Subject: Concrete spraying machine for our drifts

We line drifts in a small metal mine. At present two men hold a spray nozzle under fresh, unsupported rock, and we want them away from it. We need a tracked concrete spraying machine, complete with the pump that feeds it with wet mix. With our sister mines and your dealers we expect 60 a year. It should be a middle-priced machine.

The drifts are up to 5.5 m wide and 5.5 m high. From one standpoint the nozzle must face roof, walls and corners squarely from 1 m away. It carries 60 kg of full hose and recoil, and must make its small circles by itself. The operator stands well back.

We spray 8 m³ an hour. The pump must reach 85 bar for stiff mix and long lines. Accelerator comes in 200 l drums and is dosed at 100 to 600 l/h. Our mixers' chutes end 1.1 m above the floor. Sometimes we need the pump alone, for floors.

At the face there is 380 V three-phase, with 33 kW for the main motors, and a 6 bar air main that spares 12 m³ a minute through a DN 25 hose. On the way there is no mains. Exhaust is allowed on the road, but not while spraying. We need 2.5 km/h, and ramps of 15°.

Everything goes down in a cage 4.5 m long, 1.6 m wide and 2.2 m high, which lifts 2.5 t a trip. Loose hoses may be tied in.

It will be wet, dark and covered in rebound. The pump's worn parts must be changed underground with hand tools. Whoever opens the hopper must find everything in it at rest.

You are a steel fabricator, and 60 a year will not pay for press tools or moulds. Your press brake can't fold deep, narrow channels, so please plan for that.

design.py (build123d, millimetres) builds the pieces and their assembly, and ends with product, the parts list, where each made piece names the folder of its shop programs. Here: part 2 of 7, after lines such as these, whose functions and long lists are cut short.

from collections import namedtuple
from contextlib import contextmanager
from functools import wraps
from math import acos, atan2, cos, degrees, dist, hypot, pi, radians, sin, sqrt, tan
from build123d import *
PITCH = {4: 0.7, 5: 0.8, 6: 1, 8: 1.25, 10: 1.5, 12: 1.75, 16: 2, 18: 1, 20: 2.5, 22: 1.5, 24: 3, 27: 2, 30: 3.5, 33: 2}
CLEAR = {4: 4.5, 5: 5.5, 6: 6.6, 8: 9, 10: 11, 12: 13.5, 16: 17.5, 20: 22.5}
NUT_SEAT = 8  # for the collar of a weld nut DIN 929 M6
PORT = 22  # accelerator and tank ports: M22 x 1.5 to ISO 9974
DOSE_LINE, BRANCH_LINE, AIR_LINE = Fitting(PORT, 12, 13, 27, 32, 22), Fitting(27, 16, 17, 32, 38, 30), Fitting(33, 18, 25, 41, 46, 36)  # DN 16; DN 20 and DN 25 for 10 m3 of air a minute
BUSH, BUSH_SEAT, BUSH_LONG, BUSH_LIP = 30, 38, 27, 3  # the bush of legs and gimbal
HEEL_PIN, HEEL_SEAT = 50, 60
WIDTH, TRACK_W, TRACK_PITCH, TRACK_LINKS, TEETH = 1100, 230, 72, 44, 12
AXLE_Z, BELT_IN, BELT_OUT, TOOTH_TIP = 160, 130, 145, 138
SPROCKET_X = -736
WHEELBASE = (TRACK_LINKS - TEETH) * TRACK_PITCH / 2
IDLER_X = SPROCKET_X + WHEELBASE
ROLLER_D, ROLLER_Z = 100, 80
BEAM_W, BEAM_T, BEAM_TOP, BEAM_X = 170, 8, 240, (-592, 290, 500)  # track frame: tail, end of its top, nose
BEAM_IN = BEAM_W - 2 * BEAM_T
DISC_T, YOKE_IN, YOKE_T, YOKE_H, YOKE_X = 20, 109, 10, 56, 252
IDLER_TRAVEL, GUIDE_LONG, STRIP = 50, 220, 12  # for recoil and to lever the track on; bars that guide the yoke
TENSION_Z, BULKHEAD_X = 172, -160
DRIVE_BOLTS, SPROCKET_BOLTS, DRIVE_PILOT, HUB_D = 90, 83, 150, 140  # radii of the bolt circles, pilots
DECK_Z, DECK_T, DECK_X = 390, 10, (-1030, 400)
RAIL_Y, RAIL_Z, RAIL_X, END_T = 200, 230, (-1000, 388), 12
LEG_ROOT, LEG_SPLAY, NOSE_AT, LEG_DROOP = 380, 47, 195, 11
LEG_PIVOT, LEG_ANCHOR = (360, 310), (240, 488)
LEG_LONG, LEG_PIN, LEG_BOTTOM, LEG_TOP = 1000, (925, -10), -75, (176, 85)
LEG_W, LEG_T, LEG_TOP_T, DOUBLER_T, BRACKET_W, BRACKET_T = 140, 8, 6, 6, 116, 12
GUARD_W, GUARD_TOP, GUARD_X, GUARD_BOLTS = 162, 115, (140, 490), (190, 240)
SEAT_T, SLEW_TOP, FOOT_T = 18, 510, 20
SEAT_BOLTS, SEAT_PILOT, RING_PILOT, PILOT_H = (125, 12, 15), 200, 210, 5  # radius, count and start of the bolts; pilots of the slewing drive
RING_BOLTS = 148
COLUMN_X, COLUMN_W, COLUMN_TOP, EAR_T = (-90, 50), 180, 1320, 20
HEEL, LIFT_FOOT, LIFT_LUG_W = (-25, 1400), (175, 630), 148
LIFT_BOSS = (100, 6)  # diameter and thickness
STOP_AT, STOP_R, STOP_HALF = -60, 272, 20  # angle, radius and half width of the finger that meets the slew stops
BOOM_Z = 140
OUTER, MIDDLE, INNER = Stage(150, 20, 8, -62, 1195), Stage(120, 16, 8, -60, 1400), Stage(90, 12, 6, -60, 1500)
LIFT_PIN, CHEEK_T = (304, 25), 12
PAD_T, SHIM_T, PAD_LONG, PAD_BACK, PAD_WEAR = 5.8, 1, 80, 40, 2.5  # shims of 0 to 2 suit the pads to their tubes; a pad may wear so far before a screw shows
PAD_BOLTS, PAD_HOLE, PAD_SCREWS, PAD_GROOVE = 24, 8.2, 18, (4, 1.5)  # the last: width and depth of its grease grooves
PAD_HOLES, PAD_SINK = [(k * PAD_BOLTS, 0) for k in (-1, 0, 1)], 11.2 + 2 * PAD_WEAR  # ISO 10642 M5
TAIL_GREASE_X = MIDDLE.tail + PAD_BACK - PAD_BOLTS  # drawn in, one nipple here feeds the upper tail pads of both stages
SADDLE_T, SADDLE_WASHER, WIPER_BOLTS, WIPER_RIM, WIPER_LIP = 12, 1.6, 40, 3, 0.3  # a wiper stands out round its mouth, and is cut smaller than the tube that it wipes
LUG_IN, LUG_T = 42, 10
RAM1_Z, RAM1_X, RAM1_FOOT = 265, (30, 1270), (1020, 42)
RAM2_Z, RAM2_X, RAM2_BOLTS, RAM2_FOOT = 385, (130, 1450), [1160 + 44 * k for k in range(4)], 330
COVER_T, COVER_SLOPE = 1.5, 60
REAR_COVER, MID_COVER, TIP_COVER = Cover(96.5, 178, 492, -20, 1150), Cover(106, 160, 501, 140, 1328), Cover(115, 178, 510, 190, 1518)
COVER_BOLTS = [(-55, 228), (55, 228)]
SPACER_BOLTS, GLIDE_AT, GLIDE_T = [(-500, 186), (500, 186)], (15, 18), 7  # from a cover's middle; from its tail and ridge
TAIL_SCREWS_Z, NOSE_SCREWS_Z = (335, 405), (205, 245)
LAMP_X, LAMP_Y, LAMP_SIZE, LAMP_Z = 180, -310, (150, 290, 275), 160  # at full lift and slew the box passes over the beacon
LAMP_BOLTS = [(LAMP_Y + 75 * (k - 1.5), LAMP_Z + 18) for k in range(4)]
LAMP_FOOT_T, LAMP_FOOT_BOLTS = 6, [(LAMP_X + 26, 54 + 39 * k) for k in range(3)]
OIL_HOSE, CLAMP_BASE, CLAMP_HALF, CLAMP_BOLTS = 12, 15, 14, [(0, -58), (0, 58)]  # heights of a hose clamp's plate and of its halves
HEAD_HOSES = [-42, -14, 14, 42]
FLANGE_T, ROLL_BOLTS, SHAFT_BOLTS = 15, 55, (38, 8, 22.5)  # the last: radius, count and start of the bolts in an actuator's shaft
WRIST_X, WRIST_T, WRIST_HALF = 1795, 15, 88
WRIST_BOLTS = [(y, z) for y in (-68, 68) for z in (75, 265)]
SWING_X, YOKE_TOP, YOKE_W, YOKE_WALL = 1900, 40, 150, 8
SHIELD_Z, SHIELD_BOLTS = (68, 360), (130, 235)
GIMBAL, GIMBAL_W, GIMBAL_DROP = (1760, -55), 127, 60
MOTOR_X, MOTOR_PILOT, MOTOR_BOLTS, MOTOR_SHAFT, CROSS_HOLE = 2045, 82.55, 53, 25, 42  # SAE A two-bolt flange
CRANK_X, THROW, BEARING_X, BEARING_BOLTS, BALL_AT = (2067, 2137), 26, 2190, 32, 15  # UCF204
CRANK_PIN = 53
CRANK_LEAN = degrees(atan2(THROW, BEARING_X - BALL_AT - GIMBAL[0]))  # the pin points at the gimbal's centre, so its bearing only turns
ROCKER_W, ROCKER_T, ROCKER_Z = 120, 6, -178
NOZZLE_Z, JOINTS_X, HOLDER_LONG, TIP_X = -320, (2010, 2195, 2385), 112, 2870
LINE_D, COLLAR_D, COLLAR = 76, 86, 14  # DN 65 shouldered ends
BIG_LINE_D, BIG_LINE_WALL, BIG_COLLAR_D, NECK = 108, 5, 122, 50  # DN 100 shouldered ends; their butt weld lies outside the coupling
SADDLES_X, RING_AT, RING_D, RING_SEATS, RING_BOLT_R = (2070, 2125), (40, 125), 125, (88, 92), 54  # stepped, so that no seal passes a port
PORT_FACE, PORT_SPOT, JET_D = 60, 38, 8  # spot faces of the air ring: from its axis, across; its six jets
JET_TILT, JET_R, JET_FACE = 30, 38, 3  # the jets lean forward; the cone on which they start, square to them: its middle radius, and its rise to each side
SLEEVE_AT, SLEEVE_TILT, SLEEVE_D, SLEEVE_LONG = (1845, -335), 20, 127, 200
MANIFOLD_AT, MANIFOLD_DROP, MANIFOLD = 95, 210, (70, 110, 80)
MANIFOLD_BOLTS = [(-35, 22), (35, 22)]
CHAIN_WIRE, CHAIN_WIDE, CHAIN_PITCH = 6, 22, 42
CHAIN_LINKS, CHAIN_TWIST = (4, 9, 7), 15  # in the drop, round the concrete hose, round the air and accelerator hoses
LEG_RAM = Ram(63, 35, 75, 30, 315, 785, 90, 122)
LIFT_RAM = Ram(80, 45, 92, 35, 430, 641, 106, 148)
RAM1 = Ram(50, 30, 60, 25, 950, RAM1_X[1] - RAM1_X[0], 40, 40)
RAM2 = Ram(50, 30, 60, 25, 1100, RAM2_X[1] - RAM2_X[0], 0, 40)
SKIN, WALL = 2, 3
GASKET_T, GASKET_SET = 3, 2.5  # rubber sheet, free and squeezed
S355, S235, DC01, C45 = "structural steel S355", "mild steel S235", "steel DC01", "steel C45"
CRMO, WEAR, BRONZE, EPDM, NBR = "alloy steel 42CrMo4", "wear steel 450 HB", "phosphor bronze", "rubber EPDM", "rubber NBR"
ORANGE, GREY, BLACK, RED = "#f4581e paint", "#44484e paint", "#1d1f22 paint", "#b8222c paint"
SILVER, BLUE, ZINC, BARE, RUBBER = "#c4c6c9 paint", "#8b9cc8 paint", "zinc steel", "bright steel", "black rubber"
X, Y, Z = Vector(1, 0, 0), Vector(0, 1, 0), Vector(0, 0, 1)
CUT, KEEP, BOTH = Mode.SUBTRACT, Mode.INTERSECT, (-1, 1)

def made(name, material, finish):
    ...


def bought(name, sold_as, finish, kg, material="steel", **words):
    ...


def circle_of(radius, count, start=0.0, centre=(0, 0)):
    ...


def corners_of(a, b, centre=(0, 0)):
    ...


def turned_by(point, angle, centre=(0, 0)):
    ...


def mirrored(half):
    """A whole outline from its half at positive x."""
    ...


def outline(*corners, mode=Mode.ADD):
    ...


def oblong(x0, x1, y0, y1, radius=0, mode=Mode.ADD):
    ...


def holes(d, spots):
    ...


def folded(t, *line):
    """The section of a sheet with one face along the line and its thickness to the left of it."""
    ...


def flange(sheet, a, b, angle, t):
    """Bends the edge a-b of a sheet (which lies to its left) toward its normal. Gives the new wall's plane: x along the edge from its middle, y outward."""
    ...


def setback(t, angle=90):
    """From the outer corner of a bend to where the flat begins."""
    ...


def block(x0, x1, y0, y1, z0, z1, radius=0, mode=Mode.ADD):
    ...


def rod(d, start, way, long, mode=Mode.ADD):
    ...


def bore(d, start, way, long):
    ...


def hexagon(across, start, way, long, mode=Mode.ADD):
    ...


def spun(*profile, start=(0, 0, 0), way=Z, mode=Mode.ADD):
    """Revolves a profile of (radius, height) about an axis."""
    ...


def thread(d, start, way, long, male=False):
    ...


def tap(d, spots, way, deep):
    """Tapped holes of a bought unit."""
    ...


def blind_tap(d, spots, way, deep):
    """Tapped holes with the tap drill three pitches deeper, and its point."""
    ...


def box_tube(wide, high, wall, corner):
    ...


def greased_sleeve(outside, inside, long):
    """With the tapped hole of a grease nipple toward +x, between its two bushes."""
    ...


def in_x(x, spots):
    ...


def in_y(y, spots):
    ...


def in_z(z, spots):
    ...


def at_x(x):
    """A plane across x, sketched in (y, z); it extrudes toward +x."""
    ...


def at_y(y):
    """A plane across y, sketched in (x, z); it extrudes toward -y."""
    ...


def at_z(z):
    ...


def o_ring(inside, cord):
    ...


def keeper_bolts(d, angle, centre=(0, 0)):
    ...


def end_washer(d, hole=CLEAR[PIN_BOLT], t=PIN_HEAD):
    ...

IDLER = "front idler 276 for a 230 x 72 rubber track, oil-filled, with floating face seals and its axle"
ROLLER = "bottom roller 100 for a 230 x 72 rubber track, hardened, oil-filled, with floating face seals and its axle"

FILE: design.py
AXLE_COLLAR, ROLLER_WAIST = 3, 26


def wheel_hub(outside, axle_long):
    """About z, between the collars of its axle."""
    half = axle_long / 2 - AXLE_COLLAR - 0.5
    spun((15.05, -half), (outside / 2 - 1, -half), (outside / 2, 1 - half), (outside / 2, half - 1), (outside / 2 - 1, half), (15.05, half))


def axle(long):
    end = [(0, long / 2), (22, long / 2), (22, long / 2 - AXLE_COLLAR), (15, long / 2 - AXLE_COLLAR)]
    with BuildPart() as p:
        spun(*end, *((r, -z) for r, z in reversed(end)))
        for s in BOTH:
            tap(12, [(0, 0, s * long / 2)], Z * -s, 24)
    return p.part


@bought("Idler disc", IDLER, BLACK, 9.9)
def make_idler_disc():
    with BuildPart() as p:
        with BuildSketch():
            Circle(TOOTH_TIP)
            holes(60, [(0, 0)])
            holes(44, circle_of(82, 6))
        extrude(amount=DISC_T / 2, both=True)
        wheel_hub(70, YOKE_IN)
    return p.part


@bought("Idler axle", IDLER, ZINC, 0.6)
def make_idler_axle():
    return axle(YOKE_IN)


@bought("Track roller", ROLLER, BLACK, 4.9)
def make_track_roller():
    with BuildPart() as p:
        wheel_hub(ROLLER_D, BEAM_IN)
        spun((ROLLER_WAIST, -37), (60, -37), (60, 37), (ROLLER_WAIST, 37), mode=CUT)  # room for the track's guide lugs
    return p.part


@bought("Roller axle", ROLLER, ZINC, 0.9)
def make_roller_axle():
    return axle(BEAM_IN)


@made("Sprocket", WEAR, BLACK)
def make_sprocket():
    with BuildPart() as p:
        with BuildSketch():
            Circle(TOOTH_TIP)
            holes(52, circle_of(TOOTH_TIP + 6, TEETH, 180 / TEETH))  # seats of the track's links
            holes(HUB_D + 0.3, [(0, 0)])
            holes(CLEAR[10], circle_of(SPROCKET_BOLTS, 6))
        extrude(amount=DISC_T / 2, both=True)
    return p.part


def along_track(links):
    """The place that lies so many links along the track from under the sprocket: x along it, z outward."""
    run, half = (TRACK_LINKS - TEETH) / 2, TRACK_LINKS / 2
    second, k = divmod(links, half)
    turn = 180 * second + max(k - run, 0) * 360 / TEETH
    x = min(k, run) * TRACK_PITCH
    return Pos(IDLER_X - x if second else SPROCKET_X + x, 0, AXLE_Z) * Rot(0, 180 - turn, 0)


@bought("Rubber track", "rubber track 230 x 72 x 44, steel cord and links", RUBBER, 52, "rubber NR")
def make_rubber_track():
    edge = TRACK_W / 2
    with BuildPart() as link:  # tread bars and guide lugs of one link
        for s in BOTH:
            with BuildSketch(at_z(BELT_OUT - 6)):
                outline((-17, 0), (17, 0), (17, s * 55), (5, s * edge), (-22, s * edge), (-17, s * 55))
            extrude(amount=AXLE_Z - BELT_OUT + 6)
            block(-12, 12, *sorted((s * 15, s * 33)), BELT_IN - 22, BELT_IN + 3)
    with BuildPart() as p:
        with BuildSketch(Plane.XZ):
            with Locations((SPROCKET_X + WHEELBASE / 2, AXLE_Z)):
                SlotCenterToCenter(WHEELBASE, 2 * BELT_OUT)
                SlotCenterToCenter(WHEELBASE, 2 * BELT_IN, mode=CUT)
        extrude(amount=edge, both=True)
        with BuildSketch(Plane.XZ):  # the steel links across the sprocket's channel are not drawn
            with Locations((SPROCKET_X + WHEELBASE / 2, AXLE_Z)):
                SlotCenterToCenter(WHEELBASE, 2 * TOOTH_TIP)
        extrude(amount=13, both=True, mode=CUT)
        with Locations(*(along_track(k) * Pos(0, 0, BELT_OUT + 1) for k in range(TRACK_LINKS))):
            Box(32, 24, 10, mode=CUT)
        with Locations(*(along_track(k + 0.5) for k in range(TRACK_LINKS))):
            add(link.part)
    return p.part


TRAVEL = "hydraulic travel drive 500 cm3/rev: orbital motor, planetary gearbox, spring brake, balance valve"


@bought("Travel motor", TRAVEL, BLACK, 15)
def make_travel_motor():
    with BuildPart() as p:  # z outward from the drive plate
        spun((0, -85), (55, -85), (66, -75), (66, -14), (DRIVE_PILOT / 2, -12), (DRIVE_PILOT / 2, 0), (103, 0), (103, 16), (45, 16), (45, 130), (0, 130))
        tap(10, in_z(0, circle_of(DRIVE_BOLTS, 6, 30)), Z, 16)
    return p.part


@bought("Travel hub", TRAVEL, "#6e2f2a paint", 12)
def make_travel_hub():
    seat, r = BEAM_W / 2 - DISC_T / 2, HUB_D / 2
    with BuildPart() as p:
        spun((45.05, 16.5), (r, 16.5), (r, seat - 18), (97, seat - 18), (97, seat), (r, seat), (r, 150), (63, 152), (63, 184), (58, 190), (0, 190), (0, 131), (45.05, 131))
        tap(10, in_z(seat, circle_of(SPROCKET_BOLTS, 6)), -Z, 18)
    return p.part


@bought("Track tensioner", f"grease tensioner with recoil spring, 12 kN, {IDLER_TRAVEL} mm travel", BLACK, 7)
def make_track_tensioner():
    long = YOKE_X - BULKHEAD_X - END_T
    coils = [corner for k in range(9) for corner in ((24, 142 + 25 * k), (36, 146 + 25 * k), (36, 158 + 25 * k), (24, 162 + 25 * k))]
    with BuildPart() as p:
        spun((0, 0), (28, 0), (28, 125), (38, 125), (38, 137), (24, 137), *coils, (24, long - 30), (38, long - 30), (38, long - 18), (22, long - 18), (22, long), (0, long))
        tap(12, [(0, 0, 0)], Z, 24)
        tap(12, [(0, 0, long)], -Z, 24)
    return p.part


# ======== Outriggers: a leg lies along x from its pivot, its guard along the cylinder
@made("Leg side", S355, GREY)
def make_leg_side():
    with BuildPart() as p:
        with BuildSketch(Plane.XZ):
            outline((-70, LEG_BOTTOM, 68), (LEG_LONG, LEG_BOTTOM), (LEG_LONG, LEG_TOP[1]), (300, LEG_TOP[0], 40), (-70, 52, 55))
            holes(BUSH, [(0, 0), LEG_PIN])
        extrude(amount=LEG_T / 2, both=True)
    return p.part


@made("Leg doubler", S355, GREY)
def make_leg_doubler():
    with BuildPart() as p:
        with BuildSketch(Plane.XZ):
            outline((-50, -50, 49), (150, -50, 18), (150, 58, 18), (-50, 48, 48))
            holes(BUSH, [(0, 0)])
        extrude(amount=DOUBLER_T / 2, both=True)
    return p.part


@made("Leg boss", S355, GREY)
def make_leg_boss():
    with BuildPart() as p:
        with BuildSketch(Plane.XZ):
            Circle(36)
            holes(BUSH, [(0, 0)])
        extrude(amount=DOUBLER_T / 2, both=True)
    return p.part


LEG_SLOPE = degrees(atan2(LEG_TOP[0] - LEG_TOP[1], LEG_LONG - 300))


@made("Leg top", S355, GREY)
def make_leg_top():
    with BuildPart() as p:  # two like halves, with a seam down the leg
        with BuildSketch():
            oblong(-660, 0, 0, LEG_W / 2 - LEG_T)
            holes(58, [(-105, 0)])  # to grease the rod's eye
            oblong(-720, -570, -41, 41, 30, CUT)  # the cylinder swings into this
        extrude(amount=LEG_TOP_T / 2, both=True)
    return p.part


@made("Leg bottom", S355, GREY)
def make_leg_bottom():
    with BuildPart() as p:
        with BuildSketch(at_z(LEG_BOTTOM)):
            oblong(90, LEG_LONG, LEG_T - LEG_W / 2, LEG_W / 2 - LEG_T)
        extrude(amount=6)
    return p.part


@made("Leg foot", S235, GREY)
def make_leg_foot():
    t, wide, front = 8, 220, LEG_LONG + 8
    floor = lambda x: (x * sin(radians(LEG_DROOP)) - LEG_PIVOT[1]) / cos(radians(LEG_DROOP))
    with BuildPart() as p:
        with BuildSketch(Plane.XZ):
            folded(t, (700, LEG_BOTTOM - t), (775, LEG_BOTTOM - t), (815, floor(815)), (front, floor(front)), (front, LEG_TOP[1] + 4))
        extrude(amount=wide / 2, both=True)
        with BuildSketch(at_x(LEG_LONG)):
            Rectangle(wide + 20, 260)
            outline(*mirrored([(wide / 2, -131), (wide / 2, -85), (86, LEG_TOP[1] + 4, 12)]), mode=CUT)
            oblong(-30, 30, -50, 45, 6)
        extrude(amount=t, mode=CUT)
    return p.part


@made("Guard side", S235, GREY)
def make_guard_side():
    with BuildPart() as p:
        with BuildSketch(Plane.XZ):  # welded to its top, as the brake can't fold so deep a channel
            outline((-40, -28, 30), (170, -80, 30), (GUARD_X[1], 10, 55), (GUARD_X[1], GUARD_TOP), (GUARD_X[0], GUARD_TOP), (-40, 50, 30))
            holes(LEG_RAM.pin + 0.3, [(0, 0)])
        extrude(amount=WALL / 2, both=True)
    return p.part


@made("Guard top", S235, GREY)
def make_guard_top():
    with BuildPart() as p:
        with BuildSketch(at_z(GUARD_TOP - WALL)):
            oblong(*GUARD_X, WALL - GUARD_W / 2, GUARD_W / 2 - WALL)
            holes(CLEAR[8], [(x, 0) for x in GUARD_BOLTS])
        extrude(amount=WALL)
    return p.part


# ======== Slewing drive and column
SLEW = "enclosed worm slewing drive 9 inch, 61:1, 6.5 kN m, with orbital motor 80 cm3"
SLEW_HIGH = SLEW_TOP - DECK_Z - SEAT_T


@bought("Slew housing", SLEW, BLACK, 36, "ductile iron")
def make_slew_housing():
    with BuildPart() as p:
        spun((60, -PILOT_H), (SEAT_PILOT / 2 - 1, -PILOT_H), (SEAT_PILOT / 2 - 0.05, 1 - PILOT_H), (SEAT_PILOT / 2 - 0.05, 0), (200, 0), (200, 18), (178, 18), (178, 78), (60, 78))
        rod(84, (-110, 190, 46), X, 240)  # worm
        block(130, 148, 128, 252, 4, 90)
        rod(82, (148, 190, 46), X, 125)  # orbital motor
        spun((105, 30), (165, 30), (165, 78.5), (171, 78.5), (171, 95), (105, 95), mode=CUT)
        tap(16, in_z(0, circle_of(*SEAT_BOLTS)), Z, 27)
    return p.part


@bought("Slew ring", SLEW, BLACK, 21)
def make_slew_ring():
    with BuildPart() as p:
        spun((RING_PILOT / 2 + 0.05, 30.05), (164, 30.05), (164, 79), (170, 79), (170, SLEW_HIGH), (RING_PILOT / 2 + 1, SLEW_HIGH), (RING_PILOT / 2 + 0.05, SLEW_HIGH - 1))
        tap(16, in_z(SLEW_HIGH, circle_of(RING_BOLTS, 8)), -Z, 28)
    return p.part


@made("Column foot", S355, ORANGE)
def make_column_foot():
    with BuildPart() as p:
        with BuildSketch(at_z(SLEW_TOP)):
            Circle(172)
            oblong(0, 235, -88, 88, 25)
            outline(*(turned_by((x, s * y), STOP_AT) for s in BOTH for x, y in ((150, 60), (STOP_R - 22, STOP_HALF), (STOP_R + 16, STOP_HALF))[::-s]))
            holes(CLEAR[16], circle_of(RING_BOLTS, 8))
        extrude(amount=FOOT_T)
        rod(RING_PILOT, (0, 0, SLEW_TOP), -Z, PILOT_H)
        bore(80, (-20, 0, SLEW_TOP - PILOT_H), Z, FOOT_T + PILOT_H)
    return p.part


@made("Column", S355, ORANGE)
def make_column():
    with BuildPart() as p:
        with BuildSketch():
            box_tube(COLUMN_X[1] - COLUMN_X[0], COLUMN_W, 8, 16)
        extrude(amount=COLUMN_TOP - SLEW_TOP - FOOT_T)
    return p.part


@made("Column cap", S355, ORANGE)
def make_column_cap():
    with BuildPart() as p:
        with BuildSketch():
            RectangleRounded(COLUMN_X[1] - COLUMN_X[0] - 8, COLUMN_W - 8, 12)
        extrude(amount=6)
    return p.part


@made("Column ear", S355, ORANGE)
def make_column_ear():
    with BuildPart() as p:
        with BuildSketch(Plane.XZ):
            Circle(72)
            outline((-72, 0), (-45, -255, 35), (50, -255, 35), (72, 0))
            holes(HEEL_PIN, [(0, 0)])
            holes(8, keeper_bolts(HEEL_PIN, -90))
        extrude(amount=EAR_T / 2, both=True)
    return p.part


@made("Lift lug", S355, ORANGE)
def make_lift_lug():
    base = SLEW_TOP + FOOT_T
    with BuildPart() as p:
        with BuildSketch(Plane.XZ):
            outline((COLUMN_X[1], base), (215, base), (250, 640, 60), (205, 700, 60), (COLUMN_X[1], 700))
            holes(LIFT_RAM.pin, [LIFT_FOOT])
        extrude(amount=EAR_T / 2, both=True)
    return p.part


@made("Lift boss", S355, ORANGE)
def make_lift_boss():
    return end_washer(LIFT_BOSS[0], LIFT_RAM.pin, LIFT_BOSS[1])


# ======== Boom
SIDES = (Y, Z, -Y, -Z)


def wiper_bolts(stage):
    return [turned_by(((stage.side - stage.wall) / 2, s * WIPER_BOLTS), 90 * k) for k in range(4) for s in BOTH]


def mouth_spots(stage, way, out=0):
    """On one side of a mouth: bolt, grease nipple, bolt."""
    return [way * (stage.side / 2 + out) + X * (stage.mouth - PAD_BACK + x) for x, _ in PAD_HOLES]


def boom_tube(stage):
    with BuildSketch(at_x(stage.tail)) as s:
        box_tube(stage.side, stage.side, stage.wall, stage.corner)
    extrude(s.sketch, stage.mouth - stage.tail)
    if stage is not INNER:
        blind_tap(4, in_x(stage.mouth, wiper_bolts(stage)), -X, 12)
        for way in SIDES:
            for d, point in zip((8, 6, 8), mouth_spots(stage, way)):
                if d == 8 or way != Z:
                    bore(d, point, -way, stage.wall)
    if stage is not OUTER:
        for way in SIDES:
            for s in BOTH:
                bore(5, way * (stage.side / 2) + X * (stage.tail + PAD_BACK) + way.cross(X) * s * PAD_SCREWS, -way, stage.wall)


@made("Outer boom", S355, ORANGE)
def make_outer_boom():
    with BuildPart() as p:
        boom_tube(OUTER)
        bore(6, (TAIL_GREASE_X, 0, OUTER.side / 2), -Z, OUTER.wall)
        for s in BOTH:
            bore(6, (RAM1_FOOT[0], s * RAM1_FOOT[1], OUTER.side / 2), -Z, OUTER.wall)
    return p.part


@made("Middle boom", S355, BLACK)
def make_middle_boom():
    with BuildPart() as p:
        boom_tube(MIDDLE)
        bore(CLEAR[6], (TAIL_GREASE_X, 0, MIDDLE.side / 2), -Z, MIDDLE.wall)
    return p.part


@made("Inner boom", S355, BLACK)
def make_inner_boom():
    with BuildPart() as p:
        boom_tube(INNER)
    return p.part


def mouth_saddle(stage):
    """Wraps the mouth under its lower pad, so that the corners of the tube don't bend. Of S355MC, which folds round one thickness."""
    side = stage.side + 2 * SADDLE_T
    with BuildPart() as p:
        with BuildSketch(at_x(stage.mouth)):
            box_tube(side, side, SADDLE_T, stage.corner + SADDLE_T)
            oblong(-side, side, stage.side / 2 - stage.corner - 10, side, mode=CUT)
        extrude(amount=-PAD_LONG)
        for way in (Y, -Y, -Z):
            for d, point in zip((CLEAR[8], 18, CLEAR[8]), mouth_spots(stage, way)):
                bore(d, point, way, SADDLE_T)
    return p.part


@made("Outer saddle", S355, ORANGE)
def make_outer_saddle():
    return mouth_saddle(OUTER)


@made("Middle saddle", S355, BLACK)
def make_middle_saddle():
    return mouth_saddle(MIDDLE)


def mouth_frame(stage, inner, play, t):
    """A flat ring on the end of a stage, round the next one."""
    with BuildPart() as p:
        with BuildSketch(at_x(0)):
            RectangleRounded(stage.side + 2 * WIPER_RIM, stage.side + 2 * WIPER_RIM, stage.corner + WIPER_RIM)
            RectangleRounded(inner.side + 2 * play, inner.side + 2 * play, inner.corner + play, mode=CUT)
            holes(CLEAR[4], wiper_bolts(stage))
        extrude(amount=t)
    return p.part


@made("Outer wiper", NBR, RUBBER)
def make_outer_wiper():
    return mouth_frame(OUTER, MIDDLE, -WIPER_LIP, GASKET_T)


@made("Middle wiper", NBR, RUBBER)
def make_middle_wiper():
    return mouth_frame(MIDDLE, INNER, -WIPER_LIP, GASKET_T)


@made("Outer wiper frame", S235, ORANGE)
def make_outer_wiper_frame():
    return mouth_frame(OUTER, MIDDLE, PAD_WEAR + 1.5, WALL)


@made("Middle wiper frame", S235, BLACK)
def make_middle_wiper_frame():
    return mouth_frame(MIDDLE, INNER, PAD_WEAR + 1.5, WALL)


def pad_half(stage):
    """A pad is as wide as the flat of its tube, so that it bears next to the webs."""
    return stage.side / 2 - stage.corner - 1


def pad_shim(stage, t=SHIM_T):
    with BuildPart() as p:
        with BuildSketch():
            Rectangle(PAD_LONG, 2 * pad_half(stage))
            holes(PAD_HOLE, PAD_HOLES)
            holes(CLEAR[5], [(0, s * PAD_SCREWS) for s in BOTH])
        extrude(amount=t)
    return p.part


def slide_pad(stage):
    """In a mouth the tips of two bolts hold it; on a tail two sunk screws. Grease reaches its grooves through the holes."""
    with BuildPart() as p:
        add(pad_shim(stage, PAD_T))
        with BuildSketch(at_z(PAD_T)), Locations(*PAD_HOLES):
            SlotOverall(2 * pad_half(stage) - 8, PAD_GROOVE[0], rotation=90)
        extrude(amount=-PAD_GROOVE[1], mode=CUT)
        for s in BOTH:
            spun((0, PAD_T - PAD_SINK / 2), (PAD_SINK / 2, PAD_T), (0, PAD_T), start=(0, s * PAD_SCREWS, 0), mode=CUT)
    return p.part


@made("Wide shim", DC01, ZINC)
def make_wide_shim():
    return pad_shim(MIDDLE)


@made("Narrow shim", DC01, ZINC)
def make_narrow_shim():
    return pad_shim(INNER)


@made("Wide pad", BRONZE, "bronze")
def make_wide_pad():
    return slide_pad(MIDDLE)


@made("Narrow pad", BRONZE, "bronze")
def make_narrow_pad():
    return slide_pad(INNER)


@made("Heel cheek", S355, ORANGE)
def make_heel_cheek():
    with BuildPart() as p:
        with BuildSketch(Plane.XZ):
            outline((-62, 150, 10), (-62, -60, 60), (35, -60, 50), (105, 25, 30), (195, 25, 40), (270, -45, 45), (375, -45, 40), (490, 70, 20), (490, 150, 10))
            holes(84.2, [(0, 0)])
            holes(LIFT_RAM.pin, [LIFT_PIN])
            holes(8, keeper_bolts(LIFT_RAM.pin, 90, LIFT_PIN) + LAMP_FOOT_BOLTS)
        extrude(amount=CHEEK_T / 2, both=True)
    return p.part


HEEL_LONG = COLUMN_W - 2 * BUSH_LIP - 1


@made("Heel sleeve", S355, ORANGE)
def make_heel_sleeve():
    with BuildPart() as p:
        greased_sleeve(84, HEEL_SEAT, HEEL_LONG)
    return p.part


@made("Heel web", S355, ORANGE)
def make_heel_web():
    half = OUTER.side / 2
    with BuildPart() as p:
        with BuildSketch():
            outline((0, -half), (0, half), (-125, half), (-125, 38), (-55, 38, 30), (-55, -38, 30), (-125, -38), (-125, -half))
            holes(18, [(-28, 0)])
        extrude(amount=-8)
    return p.part


@made("Tail lug", S355, ORANGE)
def make_tail_lug():
    base, pin_z, half = BOOM_Z + OUTER.side / 2, RAM1_Z, 27
    with BuildPart() as p:
        with BuildSketch(Plane.XZ):
            outline((-half - 8, base), (half + 8, base), (half, base + 14), (half, pin_z + half, half - 1), (-half, pin_z + half, half - 1), (-half, base + 14))
            holes(RAM1.pin, [(0, pin_z)])
        extrude(amount=LUG_T / 2, both=True)
    return p.part


@made("Tip lug", S355, BLACK)
def make_tip_lug():
    with BuildPart() as p:
        with BuildSketch(Plane.XZ):
            outline((MIDDLE.mouth + 15, BOOM_Z + INNER.side / 2), (INNER.mouth, BOOM_Z + INNER.side / 2), (INNER.mouth, 260), (RAM2_X[1] + 32, RAM2_Z + 30, 26), (RAM2_X[1] - 30, RAM2_Z + 30, 26))
            holes(RAM2.pin, [(RAM2_X[1], RAM2_Z)])
        extrude(amount=LUG_T / 2, both=True)
    return p.part


@made("Middle lug", S355, BLACK)
def make_middle_lug():
    tail, heel, nose, base, top = RAM2_BOLTS[0] - 22, OUTER.mouth + 20, MID_COVER.nose - WALL - 8, BOOM_Z + MIDDLE.side / 2, RAM2_FOOT + 22
    with BuildPart() as p:  # its tail reaches back over the outer boom's mouth, along the second cylinder's foot
        with BuildSketch(Plane.XZ):
            outline((heel, base, 4), (nose, base, 4), (nose, top, 4), (tail, top, 4), (tail, RAM2_FOOT - 22, 4), (heel, RAM2_FOOT - 52, 15))
            holes(RAM1.pin, [(RAM1_X[1], RAM1_Z)])
            holes(CLEAR[12], [(x, RAM2_FOOT) for x in RAM2_BOLTS])
        extrude(amount=LUG_T / 2, both=True)
    return p.part


def cover_bracket(stage):
    with BuildPart() as p:
        with BuildSketch(at_x(0)):
            oblong(-70, 70, BOOM_Z + stage.side / 2, 243, 2)
            holes(8, COVER_BOLTS)
        extrude(amount=8)
    return p.part


@made("Tail bracket", S355, ORANGE)
def make_tail_bracket():
    return cover_bracket(OUTER)


@made("Middle bracket", S355, BLACK)
def make_middle_bracket():
    return cover_bracket(MIDDLE)


@made("Tip flange", S355, BLACK)
def make_tip_flange():
    with BuildPart() as p:
        with BuildSketch(at_x(INNER.mouth)):
            outline(*mirrored([(73, BOOM_Z - 75, 10), (73, 262, 10)]))
            holes(40, [(0, BOOM_Z)])
            holes(12, corners_of(ROLL_BOLTS, ROLL_BOLTS, (0, BOOM_Z)))
            holes(8, COVER_BOLTS)
        extrude(amount=FLANGE_T)
    return p.part


@made("Hose eye", S235, GREY)
def make_hose_eye():
    with BuildPart() as p:
        with BuildSketch(Plane.XZ):
            outline((-34, 0), (34, 0), (24, -62, 20), (-24, -62, 20))
            holes(26, [(0, -34)])
        extrude(amount=4, both=True)
    return p.part


@made("Hose clamp plate", S235, GREY)
def make_hose_clamp_plate():
    with BuildPart() as p:
        with BuildSketch():
            RectangleRounded(30, 140, 4)
            holes(8, CLAMP_BOLTS)
        extrude(amount=-CLAMP_BASE)
    return p.part

@bought("Hose clamp half", "half of a four-way block clamp for 12 mm hoses, DIN 3015, stackable", "aluminium", 0.13, "aluminium")
def make_hose_clamp_half():
    with BuildPart() as p:  # two halves close round hoses that have their ends on
        block(-15, 15, -68, 68, 0, CLAMP_HALF, 3)
        for y in HEAD_HOSES:
            bore(OIL_HOSE, (-15, y, 0), X, 30)
        for x, y in CLAMP_BOLTS:
            bore(CLEAR[8], (x, y, 0), Z, CLAMP_HALF)
    return p.part


SIDE_GLIDES, NOSE_SCREWS = [(TIP_COVER.tail + 35, z) for z in TAIL_SCREWS_Z], [(INNER.mouth + 4, z) for z in NOSE_SCREWS_Z]
TIP_SCREWS = SIDE_GLIDES + NOSE_SCREWS


def boom_cover(cover, hand=0):
    with BuildPart() as p:
        with BuildSketch(at_x(0)):  # two like halves, welded along the ridge
            folded(COVER_T, (cover.half, cover.hem), (cover.half, cover.top - COVER_SLOPE), (cover.half - COVER_SLOPE, cover.top), (0, cover.top))
        extrude(amount=(cover.nose - cover.tail) / 2, both=True)
        if cover is REAR_COVER:
            for spot in in_y(cover.half, SPACER_BOLTS):
                bore(CLEAR[6], spot, -Y, COVER_T)
        else:
            bore(CLEAR[6], (GLIDE_AT[0] - (cover.nose - cover.tail) / 2, GLIDE_AT[1], cover.top), -Z, COVER_T)
        for x, z in TIP_SCREWS * abs(hand):
            bore(CLEAR[6], (hand * (x - (cover.nose + cover.tail) / 2), cover.half, z), -Y, COVER_T)
    return p.part


def cover_end(cover, slot=False):
    half, top, slope = cover.half - COVER_T, cover.top - COVER_T, COVER_SLOPE - COVER_T * (2 - sqrt(2))
    with BuildPart() as p:
        with BuildSketch(at_x(0)):
            outline(*mirrored([(half, COVER_BOLTS[0][1] - 12), (half, top - slope, 3), (half - slope, top, 3)]))
            holes(CLEAR[8], COVER_BOLTS)
            if slot:
                oblong(-35, 35, 150, RAM2_Z + 75, 20, CUT)
        extrude(amount=WALL)
    return p.part


@made("Cover spacer", S235, ORANGE)
def make_cover_spacer():
    with BuildPart() as p:
        with BuildSketch():
            RectangleRounded(44, 26, 4)
            holes(6, [(0, 0)])
        extrude(amount=REAR_COVER.half - COVER_T - OUTER.side / 2)
    return p.part


@made("Cover glide", BRONZE, "bronze")
def make_cover_glide():
    with BuildPart() as p:  # carries a cover's free end on the cover under it
        with BuildSketch():
            Circle(10)
            holes(6, [(0, 0)])
        extrude(amount=GLIDE_T)
    return p.part


@made("Rear cover", DC01, ORANGE)
def make_rear_cover():
    return boom_cover(REAR_COVER)


@made("Middle cover", DC01, ORANGE)
def make_middle_cover():
    return boom_cover(MID_COVER)


@made("Tip cover", DC01, ORANGE)
def make_tip_cover():
    return boom_cover(TIP_COVER, 1)


@made("Right tip cover", DC01, ORANGE)
def make_right_tip_cover():
    return boom_cover(TIP_COVER, -1)


@made("Cover stay", S235, BLACK)
def make_cover_stay():
    out = TIP_COVER.half - COVER_T - 73
    with BuildPart() as p:  # from the tip flange to the side of its cover
        block(-10, 10, 0, out - 0.3, NOSE_SCREWS_Z[0] - 10, NOSE_SCREWS_Z[1] + 8)
        blind_tap(6, [(0, out - 0.3, z) for z in NOSE_SCREWS_Z], -Y, 13)
    return p.part


@made("Rear cover end", S235, ORANGE)
def make_rear_cover_end():
    return cover_end(REAR_COVER, slot=True)


@made("Middle cover end", S235, ORANGE)
def make_middle_cover_end():
    return cover_end(MID_COVER, slot=True)


@made("Tip cover end", S235, ORANGE)
def make_tip_cover_end():
    return cover_end(TIP_COVER)


@made("Lamp arm", S355, ORANGE)
def make_lamp_arm():
    root, tip = -OUTER.side / 2 - CHEEK_T - LAMP_FOOT_T, LAMP_Y - LAMP_SIZE[1] / 2 + 10
    with BuildPart() as p:
        with BuildSketch(at_x(LAMP_X)):
            outline((root, 40), (root, 145), (-128, 145, 6), (-170, LAMP_Z + 35, 6), (tip, LAMP_Z + 35, 6), (tip, LAMP_Z - 5, 6))
            holes(CLEAR[6], LAMP_BOLTS)
        extrude(amount=6)
    return p.part


@made("Lamp foot", S355, ORANGE)
def make_lamp_foot():
    with BuildPart() as p:
        with BuildSketch(at_y(-OUTER.side / 2 - CHEEK_T)):
            oblong(LAMP_X - 10, LAMP_X + 42, 34, 151, 5)
            holes(CLEAR[8], LAMP_FOOT_BOLTS)
        extrude(amount=LAMP_FOOT_T)
    return p.part


@made("Lamp box", S235, ORANGE)
def make_lamp_box():
    deep, wide, high = LAMP_SIZE
    half, top, wall = wide / 2 - setback(WALL), LAMP_Z + high - setback(WALL), deep - setback(WALL)
    front = Plane((LAMP_X, LAMP_Y, 0), -Y, -X)
    with BuildPart() as p:
        with BuildSketch(front):
            oblong(-half, half, LAMP_Z, top)
            with Locations((0, LAMP_Z + 150)), GridLocations(36, 30, 7, 7):
                Rectangle(28, 22, mode=CUT)
            holes(NUT_SEAT, [(LAMP_Y - y, z) for y, z in LAMP_BOLTS])
        extrude(amount=WALL)
        for a, b in (((half, LAMP_Z), (half, top - 3)), ((-half, top - 3), (-half, LAMP_Z))):
            with BuildSketch(flange(front, a, b, 90, WALL)):
                oblong(-dist(a, b) / 2, dist(a, b) / 2, 0, wall)
            extrude(amount=WALL)
        with BuildSketch(flange(front, (half - 3, top), (3 - half, top), 90, WALL)):
            oblong(3 - half, half - 3, 0, wall)
            holes(CLEAR[8], [(0, 70 - setback(WALL))])
        extrude(amount=WALL)
    return p.part


def work_light(wide, high, stem):
    """Hangs from z = 0 by its stem and shines along x."""
    with BuildPart() as p:
        rod(28, (0, 0, 0), -Z, stem + 2)
        with BuildSketch(at_x(-20)):
            oblong(-wide / 2, wide / 2, -stem - high, -stem, 10)
        extrude(amount=50)
        for y in range(-2, 3):  # fins
            block(-35, -20, y * wide / 6 - 2, y * wide / 6 + 2, 10 - stem - high, -stem - 10)
        with Locations(Plane((30, 0, -stem - high / 2), Y, X)), GridLocations(wide / 3.5, high / 3.5, 3, 3):
            Cylinder(high / 9, 8, mode=CUT)
        tap(8, [(0, 0, 0)], -Z, 18)
    return p.part


@bought("Boom light", "LED work light 24 V 48 W", "#dcdcdc plastic", 1.4, "aluminium")
def make_boom_light():
    return work_light(200, 160, 35)


@bought("Front light", "LED work light 24 V 18 W", "#9a9a98 plastic", 0.5, "aluminium")
def make_front_light():
    return work_light(100, 100, 25)


# ======== Head
ROLL = "helical rotary actuator 360 deg, 900 N m at 160 bar, with counterbalance valves"
SWING = "helical rotary actuator 180 deg, 700 N m at 160 bar, foot mount, with counterbalance valves"
ROLL_LONG = WRIST_X - INNER.mouth - FLANGE_T


def actuator_body(long):
    spun((0, 0), (62, 0), (62, long - 21), (52, long - 21), (52, 15), (0, 15))


def actuator_shaft(long):
    with BuildPart() as p:  # shaft, piston sleeve with its helical splines, and output flange
        spun((0, 15.05), (30, 15.05), (30, 70), (51.95, 70), (51.95, 150), (30, 150), (30, long - 60), (51.95, long - 60), (51.95, long - 20.5), (56, long - 20.5), (56, long), (0, long))
        tap(12, in_z(long, circle_of(*SHAFT_BOLTS)), -Z, 24)
    return p.part


@bought("Roll actuator", ROLL, BLACK, 11)
def make_roll_actuator():
    with BuildPart() as p:
        actuator_body(ROLL_LONG)
        block(-70, 70, -70, 70, 0, 14, 12)
        block(56, 88, -30, 30, 150, 240)  # valve block
        for x, y in corners_of(ROLL_BOLTS, ROLL_BOLTS):
            bore(CLEAR[12], (x, y, 0), Z, 14)
    return p.part


@bought("Roll shaft", ROLL, BARE, 9)
def make_roll_shaft():
    return actuator_shaft(ROLL_LONG)


SWING_TOP = 310
SWING_LONG = SWING_TOP - YOKE_TOP


@bought("Swing actuator", SWING, BLACK, 10)
def make_swing_actuator():
    foot = WRIST_X + WRIST_T - SWING_X
    with BuildPart() as p:
        actuator_body(SWING_LONG)
        for z in (WRIST_BOLTS[0][1], WRIST_BOLTS[1][1]):
            block(foot, -54, -82, 82, SWING_TOP - z - 13, SWING_TOP - z + 13)
        tap(12, [(foot, y, SWING_TOP - z) for y, z in WRIST_BOLTS], X, 24)
    return p.part


@bought("Swing shaft", SWING, BARE, 8)
def make_swing_shaft():
    return actuator_shaft(SWING_LONG)


@made("Wrist plate", S355, BLACK)
def make_wrist_plate():
    with BuildPart() as p:
        with BuildSketch(at_x(WRIST_X)):
            oblong(-WRIST_HALF, WRIST_HALF, 55, 290, 6)
            holes(CLEAR[12], circle_of(*SHAFT_BOLTS, (0, BOOM_Z)))
            holes(CLEAR[12], WRIST_BOLTS)
        extrude(amount=WRIST_T)
        for s in BOTH:
            blind_tap(8, [(WRIST_X + WRIST_T / 2, s * WRIST_HALF, z) for z in SHIELD_BOLTS], Y * -s, 17)
    return p.part


SHIELD_HALF, SHIELD_TAIL, SHIELD_KNEE, SHIELD_NOSE = WRIST_HALF + SKIN, WRIST_X - 6, 1935, (2025, 38)


@made("Head shield", DC01, ORANGE)
def make_head_shield():
    x, y = SHIELD_NOSE
    with BuildPart() as p:  # right side and front
        with BuildSketch(at_z(SHIELD_Z[0])):
            folded(SKIN, (SHIELD_TAIL, -SHIELD_HALF), (SHIELD_KNEE, -SHIELD_HALF), (x, -y), (x, y), (SHIELD_KNEE + 1, SHIELD_HALF - 0.6))
        extrude(amount=SHIELD_Z[1] - SHIELD_Z[0] - SKIN)
        for z in SHIELD_BOLTS:
            bore(CLEAR[8], (WRIST_X + WRIST_T / 2, -SHIELD_HALF, z), Y, SKIN)
    return p.part


@made("Shield top", DC01, ORANGE)
def make_shield_top():
    (x, y), fold = SHIELD_NOSE, SHIELD_HALF - setback(SKIN)
    with BuildPart() as p:  # with the left side
        with BuildSketch(at_x(SHIELD_TAIL)):
            folded(SKIN, (SHIELD_HALF, SHIELD_Z[0]), (SHIELD_HALF, SHIELD_Z[1]), (fold - 1, SHIELD_Z[1]))
        extrude(amount=SHIELD_KNEE - SHIELD_TAIL - 0.5)
        with BuildSketch(at_z(SHIELD_Z[1] - SKIN)):
            outline((SHIELD_TAIL, -SHIELD_HALF), (SHIELD_KNEE, -SHIELD_HALF, 4), (x, -y, 4), (x, y, 4), (SHIELD_KNEE + 12, fold - 3), (SHIELD_KNEE - 0.5, fold - 3), (SHIELD_KNEE - 0.5, fold), (SHIELD_TAIL, fold))
        extrude(amount=SKIN)
        for z in SHIELD_BOLTS:
            bore(CLEAR[8], (WRIST_X + WRIST_T / 2, SHIELD_HALF, z), -Y, SKIN)
    return p.part


@made("Head yoke", S235, ORANGE)
def make_head_yoke():
    half, tail, nose = YOKE_W / 2, GIMBAL[0] - 55, MOTOR_X + 30
    with BuildPart() as p:
        with BuildSketch(at_x(tail)):
            folded(YOKE_WALL, (half, -120), (half, YOKE_TOP), (-half, YOKE_TOP), (-half, -120))
        extrude(amount=nose - tail)
        with BuildSketch(Plane.XZ):
            outline((tail, 41), (tail, -112, 10), (1808, -112, 10), (1815, -10, 40), (MOTOR_X - 8, -10, 25), (MOTOR_X - 8, -115, 10), (nose, -115, 10), (nose, 41))
            holes(BUSH, [GIMBAL])
        extrude(amount=YOKE_W, both=True, mode=KEEP)
        for x, y in circle_of(*SHAFT_BOLTS, (SWING_X, 0)):
            bore(CLEAR[12], (x, y, YOKE_TOP), -Z, YOKE_WALL)
    return p.part


@made("Motor plate", S355, ORANGE)
def make_motor_plate():
    half, top = YOKE_W / 2 - YOKE_WALL, YOKE_TOP - YOKE_WALL
    with BuildPart() as p:
        with BuildSketch(at_x(MOTOR_X)):
            outline(*mirrored([(half, -113), (half, top - 12), (half - 12, top)]))
            holes(MOTOR_PILOT + 0.3, [(0, GIMBAL[1])])
            holes(10, [(s * MOTOR_BOLTS, GIMBAL[1]) for s in BOTH])
        extrude(amount=END_T)
    return p.part


ORBITAL = "orbital motor 100 cm3, SAE A flange, 25 mm shaft with cross hole, 160 N m"


@bought("Orbital motor", ORBITAL, BLACK, 5.5, "cast iron")
def make_orbital_motor():
    with BuildPart() as p:
        with BuildSketch():
            SlotOverall(130, 92)
            holes(CLEAR[10], [(s * MOTOR_BOLTS, 0) for s in BOTH])
        extrude(amount=-16)
        rod(78, (0, 0, -16), -Z, 42)
        block(-46, 46, -46, 46, -130, -58, 16)
        rod(84, (0, 0, -130), -Z, 55)
        rod(MOTOR_PILOT, (0, 0, 0), Z, 6)
        bore(MOTOR_SHAFT + 0.1, (0, 0, -90), Z, 96)
        bore(50, (0, 0, -90), -Z, 30.1)
    return p.part


@bought("Orbital shaft", ORBITAL, BARE, 1)
def make_orbital_shaft():
    with BuildPart() as p:
        rod(MOTOR_SHAFT - 0.03, (0, 0, -91), Z, 148)
        rod(49.5, (0, 0, -90.2), -Z, 29.8)  # rotor
        bore(10.2, (-15, 0, CROSS_HOLE), X, 30)
    return p.part


def cross_bolted(d, z):
    """The hole of the bolt through a hub and the motor's shaft: clear on one side, tapped on the other."""
    bore(10.2, (0, 0, z), Y, d / 2)
    bore(10, (0, 0, z), -Y, d / 2)


CRANK_WAY, CRANK_FACE = Z.rotate(Axis.Y, CRANK_LEAN), 28
CRANK_SEAT = Vector(THROW, 0, BEARING_X - BALL_AT - CRANK_X[0]) - CRANK_WAY * (CRANK_PIN + 2 - BALL_AT)


@made("Crank", C45, "blackened steel")
def make_crank():
    long, r = CRANK_X[1] - CRANK_X[0], MOTOR_SHAFT / 2
    with BuildPart() as p:
        spun((r + 1, 0), (41, 0), (42, 1), (42, long - 1), (41, long), (r + 1, long), (r, long - 1), (r, 1))
        cross_bolted(84, MOTOR_X + CROSS_HOLE - CRANK_X[0])
        bore(CRANK_FACE, CRANK_SEAT, CRANK_WAY, 10)
        blind_tap(16, [CRANK_SEAT], -CRANK_WAY, 24)
    return p.part


def shoulder_screw(d, shoulder, screw, long):
    with BuildPart() as p:
        spun((0, -shoulder - long), (screw / 2, -shoulder - long), (screw / 2, -shoulder), (d / 2 - 0.02, -shoulder), (d / 2 - 0.02, 0), (0.75 * d, 0), (0.75 * d, 0.6 * d), (0, 0.6 * d))
        hexagon(d / 2, (0, 0, 0.6 * d), -Z, 0.4 * d, CUT)
        thread(screw, (0, 0, -shoulder), -Z, long, male=True)
    return p.part


@bought("Crank pin", "shoulder screw 20 x 53, M16, class 12.9", "blackened steel", 0.22)
def make_crank_pin():
    return shoulder_screw(20, CRANK_PIN, 16, 20)


BEARING = "flange bearing UCF204, 20 mm bore, 12 mm holes 64 apart"


@bought("Bearing housing", BEARING, SILVER, 0.5, "cast iron")
def make_bearing_housing():
    with BuildPart() as p:
        block(-43, 43, -43, 43, 0, 12, 11)
        rod(62, (0, 0, 0), Z, 25)
        with Locations((0, 0, BALL_AT)):
            Sphere(23.55, mode=CUT)
        bore(40, (0, 0, 0), Z, 25)
        for spot in in_z(0, corners_of(BEARING_BOLTS, BEARING_BOLTS)):
            bore(12, spot, Z, 12)
    return p.part


@bought("Bearing insert", BEARING, BARE, 0.17)
def make_bearing_insert():
    with BuildPart() as p:
        with Locations((0, 0, BALL_AT)):
            Sphere(23.5)
            Box(50, 50, 17, mode=KEEP)
        rod(28, (0, 0, 2), Z, 31)
        bore(20, (0, 0, 2), Z, 31)
    return p.part


@made("Gimbal block", S355, ORANGE)
def make_gimbal_block():
    with BuildPart() as p:
        block(-30, 30, -GIMBAL_W / 2, GIMBAL_W / 2, -GIMBAL_DROP, 30)
        bore(BUSH_SEAT, (0, -GIMBAL_W / 2, 0), Y, GIMBAL_W)
        bore(BUSH, (0, 0, -GIMBAL_DROP), Z, 15)
        bore(12, (0, 0, -GIMBAL_DROP), Z, GIMBAL_DROP)
        bore(6, (0, 0, 0), -X, 30)  # grease nipple
    return p.part


ROCKER_SLEEVE = 62
JOURNAL = 15 + ROCKER_SLEEVE + 2 * BUSH_LIP + 1


@made("Gimbal journal", CRMO, ZINC)
def make_gimbal_journal():
    r = (BUSH - 0.04) / 2
    with BuildPart() as p:
        spun((6.5, 0), (r - 0.5, 0), (r, 0.5), (r, JOURNAL - 0.5), (r - 0.5, JOURNAL), (6.5, JOURNAL))
    return p.part


@made("Rocker sleeve", S355, ORANGE)
def make_rocker_sleeve():
    with BuildPart() as p:
        greased_sleeve(56, BUSH_SEAT, ROCKER_SLEEVE)
    return p.part


@made("Rocker", S235, ORANGE)
def make_rocker():
    half, tail, nose = ROCKER_W / 2, GIMBAL[0] - 45, BEARING_X + 28
    with BuildPart() as p:
        with BuildSketch(at_x(tail)):
            folded(ROCKER_T, (-half, -60), (-half, ROCKER_Z), (half, ROCKER_Z), (half, -60))
        extrude(amount=nose - tail)
        with BuildSketch(Plane.XZ):
            outline((tail, ROCKER_Z - 1), (nose, ROCKER_Z - 1), (nose, -62, 6), (2160, -62, 10), (2135, -126, 30), (1880, -126, 30), (1850, -75, 6), (1822, -75, 6), (1818, -126, 8), (tail, -126, 8))
        extrude(amount=ROCKER_W, both=True, mode=KEEP)
        bore(56.2, (GIMBAL[0], 0, ROCKER_Z), Z, ROCKER_T)
    return p.part


@made("Rocker front", S355, ORANGE)
def make_rocker_front():
    half, ball, lean = ROCKER_W / 2 - ROCKER_T, (0, GIMBAL[1] + THROW), radians(CRANK_LEAN)
    base = ball[1] + (ROCKER_Z + ROCKER_T - ball[1] - BALL_AT * sin(lean)) / cos(lean)
    with BuildPart() as p:  # stands square to the crank pin
        with BuildSketch(at_x(BEARING_X)):
            outline(*mirrored([(half - 9, base), (half, base + 9), (half, -60), (48, 22, 12)]))
            holes(40, [ball])
            holes(CLEAR[10], corners_of(BEARING_BOLTS, BEARING_BOLTS, ball))
        extrude(amount=END_T)
    return p.part


@made("Nozzle saddle", S355, ORANGE)
def make_nozzle_saddle():
    with BuildPart() as p:
        with BuildSketch(at_x(0)):
            outline(*mirrored([(42, NOZZLE_Z + 10, 3), (45, ROCKER_Z)]))
            holes(LINE_D + 0.1, [(0, NOZZLE_Z)])
        extrude(amount=10)
    return p.part


HANGER_Y, HANGER_T = 36, 6
HANGER_SEAT = sqrt((SLEEVE_D / 2) ** 2 - HANGER_Y ** 2)


@made("Sleeve hanger", S355, ORANGE)
def make_sleeve_hanger():
    seat = [turned_by((-back, HANGER_SEAT), SLEEVE_TILT, SLEEVE_AT) for back in (140, 15)]
    with BuildPart() as p:
        with BuildSketch(Plane.XZ):
            outline(*seat, (1815, ROCKER_Z), (1665, ROCKER_Z, 6))
        extrude(amount=HANGER_T / 2, both=True)
    return p.part


@made("Hose sleeve", S235, ORANGE)
def make_hose_sleeve():
    with BuildPart() as p:
        with BuildSketch():
            Circle(SLEEVE_D / 2)
            Circle(SLEEVE_D / 2 - 4, mode=CUT)
        extrude(amount=SLEEVE_LONG)
        for s in BOTH:  # a driver reaches the gimbal's bolt through these
            bore(32, (0, 0, (SLEEVE_AT[0] - GIMBAL[0]) / cos(radians(SLEEVE_TILT)) - s * SLEEVE_D / 2 * tan(radians(SLEEVE_TILT))), X * s, SLEEVE_D)
    return p.part


@made("Manifold lug", S355, ORANGE)
def make_manifold_lug():
    with BuildPart() as p:
        with BuildSketch(at_x(0)):
            outline(*mirrored([(52, -MANIFOLD_DROP + 2, 5), (40, -38)]))
            holes(SLEEVE_D + 0.1, [(0, 0)])
            holes(CLEAR[8], [(y, z - MANIFOLD_DROP) for y, z in MANIFOLD_BOLTS])
        extrude(amount=8)
    return p.part


MIXING_AT = Vector(-MANIFOLD[0] / 2, 0, 0)
MANIFOLD_WAYS = [(MIXING_AT - way * side / 2, way, side / 2, line) for way, side, line in
                 ((X, MANIFOLD[0], AIR_LINE), (Y, MANIFOLD[1], BRANCH_LINE), (-Y, MANIFOLD[1], BRANCH_LINE), (Z, MANIFOLD[2], DOSE_LINE))]  # mouth, way, depth and size of each port


@made("Air manifold", S235, ZINC)
def make_air_manifold():
    long, wide, high = MANIFOLD
    with BuildPart() as p:  # air enters at the back, accelerator from below, and both leave at the sides
        block(-long, 0, -wide / 2, wide / 2, -high / 2, high / 2)
        for start, way, deep, line in MANIFOLD_WAYS:
            bore(line.bore, start, way, deep)
            blind_tap(line.thread, [start], way, line.stub + 1.5 * PITCH[line.thread])
        blind_tap(8, in_x(0, MANIFOLD_BOLTS), -X, 19)
    return p.part


def port_stub(line=DOSE_LINE):
    rod(line.thread, (0, 0, 0), -Z, line.stub)
    thread(line.thread, (0, 0, 0), -Z, line.stub, male=True)


def elbow_end(line):
    """Of a hose elbow: from its port's face to the hose's axis, and along that to the end of the ferrule."""
    return line.thread + 12, line.thread + 65


def hose_elbow(line):
    (high, reach), body = elbow_end(line), line.thread + 4
    with BuildPart() as p:
        port_stub(line)
        hexagon(line.hexagon, (0, 0, 0), Z, 10)
        rod(body, (0, 0, 10), Z, high + body / 2 - 9)
        rod(line.thread, (0, 0, high), X, body + 4)
        hexagon(line.hexagon, (body, 0, high), X, 16)
        rod(line.ferrule, (body + 16, 0, high), X, reach - body - 16)
        bore(line.bore, (0, 0, -line.stub), Z, line.stub + high + line.bore / 2 + 1)
        bore(line.bore - 0.5, (0, 0, high), X, reach)
    return p.part


@bought("Hose elbow", "adjustable elbow M22 x 1.5 with crimped DN 16 hose end", ZINC, 0.3)
def make_hose_elbow():
    return hose_elbow(DOSE_LINE)


@bought("Branch elbow", "adjustable elbow M27 x 2 with crimped DN 20 hose end", ZINC, 0.45)
def make_branch_elbow():
    return hose_elbow(BRANCH_LINE)


@bought("Air elbow", "adjustable elbow M33 x 2 with crimped DN 25 hose end", ZINC, 0.7)
def make_air_elbow():
    return hose_elbow(AIR_LINE)


UNION_LONG, VALVE_LONG = 74, 60


def hose_union(line):
    with BuildPart() as p:
        port_stub(line)
        hexagon(line.hexagon, (0, 0, 0), Z, 26)
        rod(line.ferrule, (0, 0, 26), Z, UNION_LONG - 26)
        bore(line.bore, (0, 0, -line.stub), Z, line.stub + UNION_LONG)
    return p.part


@bought("Hose nipple", "straight union M22 x 1.5 with crimped DN 16 hose end", ZINC, 0.22)
def make_hose_nipple():
    return hose_union(DOSE_LINE)


@bought("Air union", "straight union M33 x 2 with crimped DN 25 hose end", ZINC, 0.5)
def make_air_union():
    return hose_union(AIR_LINE)


def check_valve(line):
    with BuildPart() as p:  # its poppet is not drawn
        port_stub(line)
        hexagon(line.thread + 8, (0, 0, 0), Z, VALVE_LONG)
        bore(line.bore, (0, 0, -line.stub), Z, VALVE_LONG + line.stub)
        tap(line.thread, [(0, 0, VALVE_LONG)], -Z, line.stub + 3)
    return p.part


@bought("Check valve", "stainless check valve DN 13, M22 x 1.5 male and female, 100 bar", "stainless steel", 0.25, "stainless steel 316")
def make_check_valve():
    return check_valve(DOSE_LINE)


@bought("Air check valve", "stainless check valve DN 25, M33 x 2 male and female, 100 bar", "stainless steel", 0.45, "stainless steel 316")
def make_air_check_valve():
    return check_valve(AIR_LINE)


@bought("Port elbow", "adjustable elbow M22 x 1.5, male and female", ZINC, 0.25)
def make_port_elbow():
    with BuildPart() as p:
        port_stub()
        hexagon(27, (0, 0, 0), Z, 10)
        rod(26, (0, 0, 10), Z, 12)
        block(-15, 30, -15, 15, 19, 49, 3)
        bore(13, (0, 0, -12), Z, 50)
        bore(13, (0, 0, 34), X, 30)
        tap(PORT, [(30, 0, 34)], -X, 15)
    return p.part


@bought("Pressure switch", "stainless tee M22 x 1.5 with pressure switch 24 V, opens at 10 bar", "stainless steel", 0.4, "stainless steel 316")
def make_pressure_switch():
    with BuildPart() as p:
        port_stub()
        hexagon(32, (0, 0, 0), Z, VALVE_LONG)
        rod(24, (0, 0, 30), X, 30)
        rod(34, (30, 0, 30), X, 55)
        bore(13, (0, 0, -12), Z, VALVE_LONG + 12)
        tap(PORT, [(0, 0, VALVE_LONG)], -Z, 15)
    return p.part


def collared(z, way, line=LINE_D, collar=COLLAR_D):
    """Profile of a shouldered pipe end at z, from its face toward the pipe."""
    return [(collar / 2 - 1, z), (collar / 2, z + way), (collar / 2, z + way * COLLAR), (line / 2, z + way * COLLAR)]


@made("Nozzle pipe", S355, ORANGE)
def make_nozzle_pipe():
    long = JOINTS_X[1] - JOINTS_X[0]
    with BuildPart() as p:
        spun((31, 0), *collared(0, 1), *reversed(collared(long, -1)), (26, long))
    return p.part


O_RINGS_AT = (RING_AT[0] + 10, RING_AT[1] - 10)
AIR_AT = sum(RING_AT) / 2


@made("Mixer core", C45, SILVER)
def make_mixer_core():
    long, (rear, front), lip = JOINTS_X[2] - JOINTS_X[1], (d / 2 - 0.05 for d in RING_SEATS), RING_AT[1] + 12
    with BuildPart() as p:
        spun((26, 0), *collared(0, 1), (LINE_D / 2, RING_AT[0]), (rear, RING_AT[0]), (rear, AIR_AT), (front, AIR_AT), (front, RING_AT[1]), (RING_D / 2 - 1, RING_AT[1]), (RING_D / 2 - 1, lip), (LINE_D / 2, lip), *reversed(collared(long, -1)), (26, long))
        for z, half, root in ((O_RINGS_AT[0], 2.4, rear - 3.15), (O_RINGS_AT[1], 2.4, front - 3.15)):  # O-rings
            spun((root, z - half), (50, z - half), (50, z + half), (root, z + half), mode=CUT)
        low, high, cone = JET_R - JET_FACE, JET_R + JET_FACE, JET_FACE / tan(radians(JET_TILT))
        spun((low, AIR_AT - 20), (50, AIR_AT - 20), (50, AIR_AT + 20), (high, AIR_AT + 20), (high, AIR_AT + cone), (low, AIR_AT - cone), mode=CUT)  # air chamber
        for x, y in circle_of(1, 6):  # jets
            way = Vector(-x * cos(radians(JET_TILT)), -y * cos(radians(JET_TILT)), sin(radians(JET_TILT)))
            bore(JET_D, Vector(JET_R * x, JET_R * y, AIR_AT), way, 20)
        for x, y in circle_of(RING_BOLT_R, 4, 45):
            bore(CLEAR[6], (x, y, RING_AT[1]), Z, 12)
    return p.part


@made("Air ring", S355, SILVER)
def make_air_ring():
    long, (rear, front), r = RING_AT[1] - RING_AT[0], (d / 2 for d in RING_SEATS), RING_D / 2
    with BuildPart() as p:
        spun((rear + 1, 0), (r - 1.5, 0), (r, 1.5), (r, long - 1.5), (r - 1.5, long), (front + 1, long), (front, long - 3), (front, 29), (rear, 22), (rear, 1))
        bore(BRANCH_LINE.thread, (0, -RING_D / 2, long / 2), Y, RING_D)
        for s in BOTH:
            bore(PORT_SPOT, (0, s * PORT_FACE, long / 2), Y * s, 5)
        blind_tap(6, in_z(long, circle_of(RING_BOLT_R, 4, 45)), -Z, 15)
    return p.part


@bought("Rear seal", "ORING 81x4", RUBBER, 0.004, "rubber NBR")
def make_rear_seal():
    return o_ring(81, 4)


@bought("Front seal", "ORING 85x4", RUBBER, 0.004, "rubber NBR")
def make_front_seal():
    return o_ring(85, 4)


@made("Tip holder", S355, SILVER)
def make_tip_holder():
    with BuildPart() as p:
        spun((36.2, 0), *collared(0, 1), (LINE_D / 2, HOLDER_LONG - 1), (LINE_D / 2 - 1, HOLDER_LONG), (33.2, HOLDER_LONG), (33.2, 10), (36.2, 10))
    return p.part


@bought("Nozzle tip", "shotcrete nozzle tip DN 50 to 40, 485 long, flanged", RUBBER, 0.75, "rubber NR")
def make_nozzle_tip():
    long = TIP_X - JOINTS_X[2]
    with BuildPart() as p:
        spun((26, -1.5), (36, -1.5), (36, 10), (33, 10), (33, HOLDER_LONG), (30, long, 4), (20, long))  # the coupling squeezes its flange by 1.5
    return p.part


def coupling_ears(collar):
    return collar / 2 + 22


def coupling_half(line, collar):
    """One of the two like halves: the bolt passes one ear and screws into the other half's."""
    ear = coupling_ears(collar)
    with BuildPart() as p:
        rod(collar + 24, (0, 0, -22), Z, 44)
        block(-ear - 13, ear + 13, 0, 16, -14, 14, 6)
        block(-150, 150, -150, 0.5, -30, 30, mode=CUT)
        bore(line + 0.4, (0, 0, -22), Z, 44)
        bore(collar, (0, 0, -COLLAR - 0.05), Z, 2 * COLLAR + 0.1)
        bore(CLEAR[10], (ear, 0, 0), Y, 16)
        tap(10, [(-ear, 0.5, 0)], Y, 15.5)
    return p.part


@bought("Coupling half", "two-bolt concrete pipe coupling DN 65 with gasket, half", RED, 0.7, "ductile iron")
def make_coupling_half():
    return coupling_half(LINE_D, COLLAR_D)


@bought("Large coupling half", "two-bolt concrete pipe coupling DN 100 with gasket, half", RED, 1.1, "ductile iron")
def make_large_coupling_half():
    return coupling_half(BIG_LINE_D, BIG_COLLAR_D)


TAIL_LONG = 145


@bought("Hose tail", "swaged hose end DN 65 with shouldered collar", "#b3ae86 paint", 1.6)
def make_hose_tail():
    with BuildPart() as p:
        spun((31, 0), *collared(0, 1), (LINE_D / 2, 34), (43, 36), (43, TAIL_LONG), (38.5, TAIL_LONG), (38.5, 45), (31, 45))
    return p.part


def chain_links(points, flat=Z):
    """A link from each point to the next, every other one on edge; the wire is drawn square."""
    for k, (a, b) in enumerate(zip(points, points[1:])):
        run = Vector(b) - Vector(a)
        with BuildSketch(Plane(Vector(a) + run / 2, run, run.cross(flat) if k % 2 else flat)) as s:
            SlotOverall(run.length + 2 * CHAIN_WIRE, CHAIN_WIDE)
            SlotOverall(run.length - 0.4, CHAIN_WIDE - 2 * CHAIN_WIRE, mode=CUT)
        extrude(s.sketch, CHAIN_WIRE / 2, both=True)


SLINGS_R = [CHAIN_PITCH / 2 / sin(pi / count) for count in CHAIN_LINKS[1:]]
SLINGS_AT = [CHAIN_LINKS[0] * CHAIN_PITCH + SLINGS_R[0], CHAIN_LINKS[0] * CHAIN_PITCH + SLINGS_R[0] * (1 + cos(pi / CHAIN_LINKS[1])) + SLINGS_R[1]]
SLINGS = [Plane((x, 0, 0), X, Z.rotate(Axis.X, -CHAIN_TWIST)) for x in SLINGS_AT]
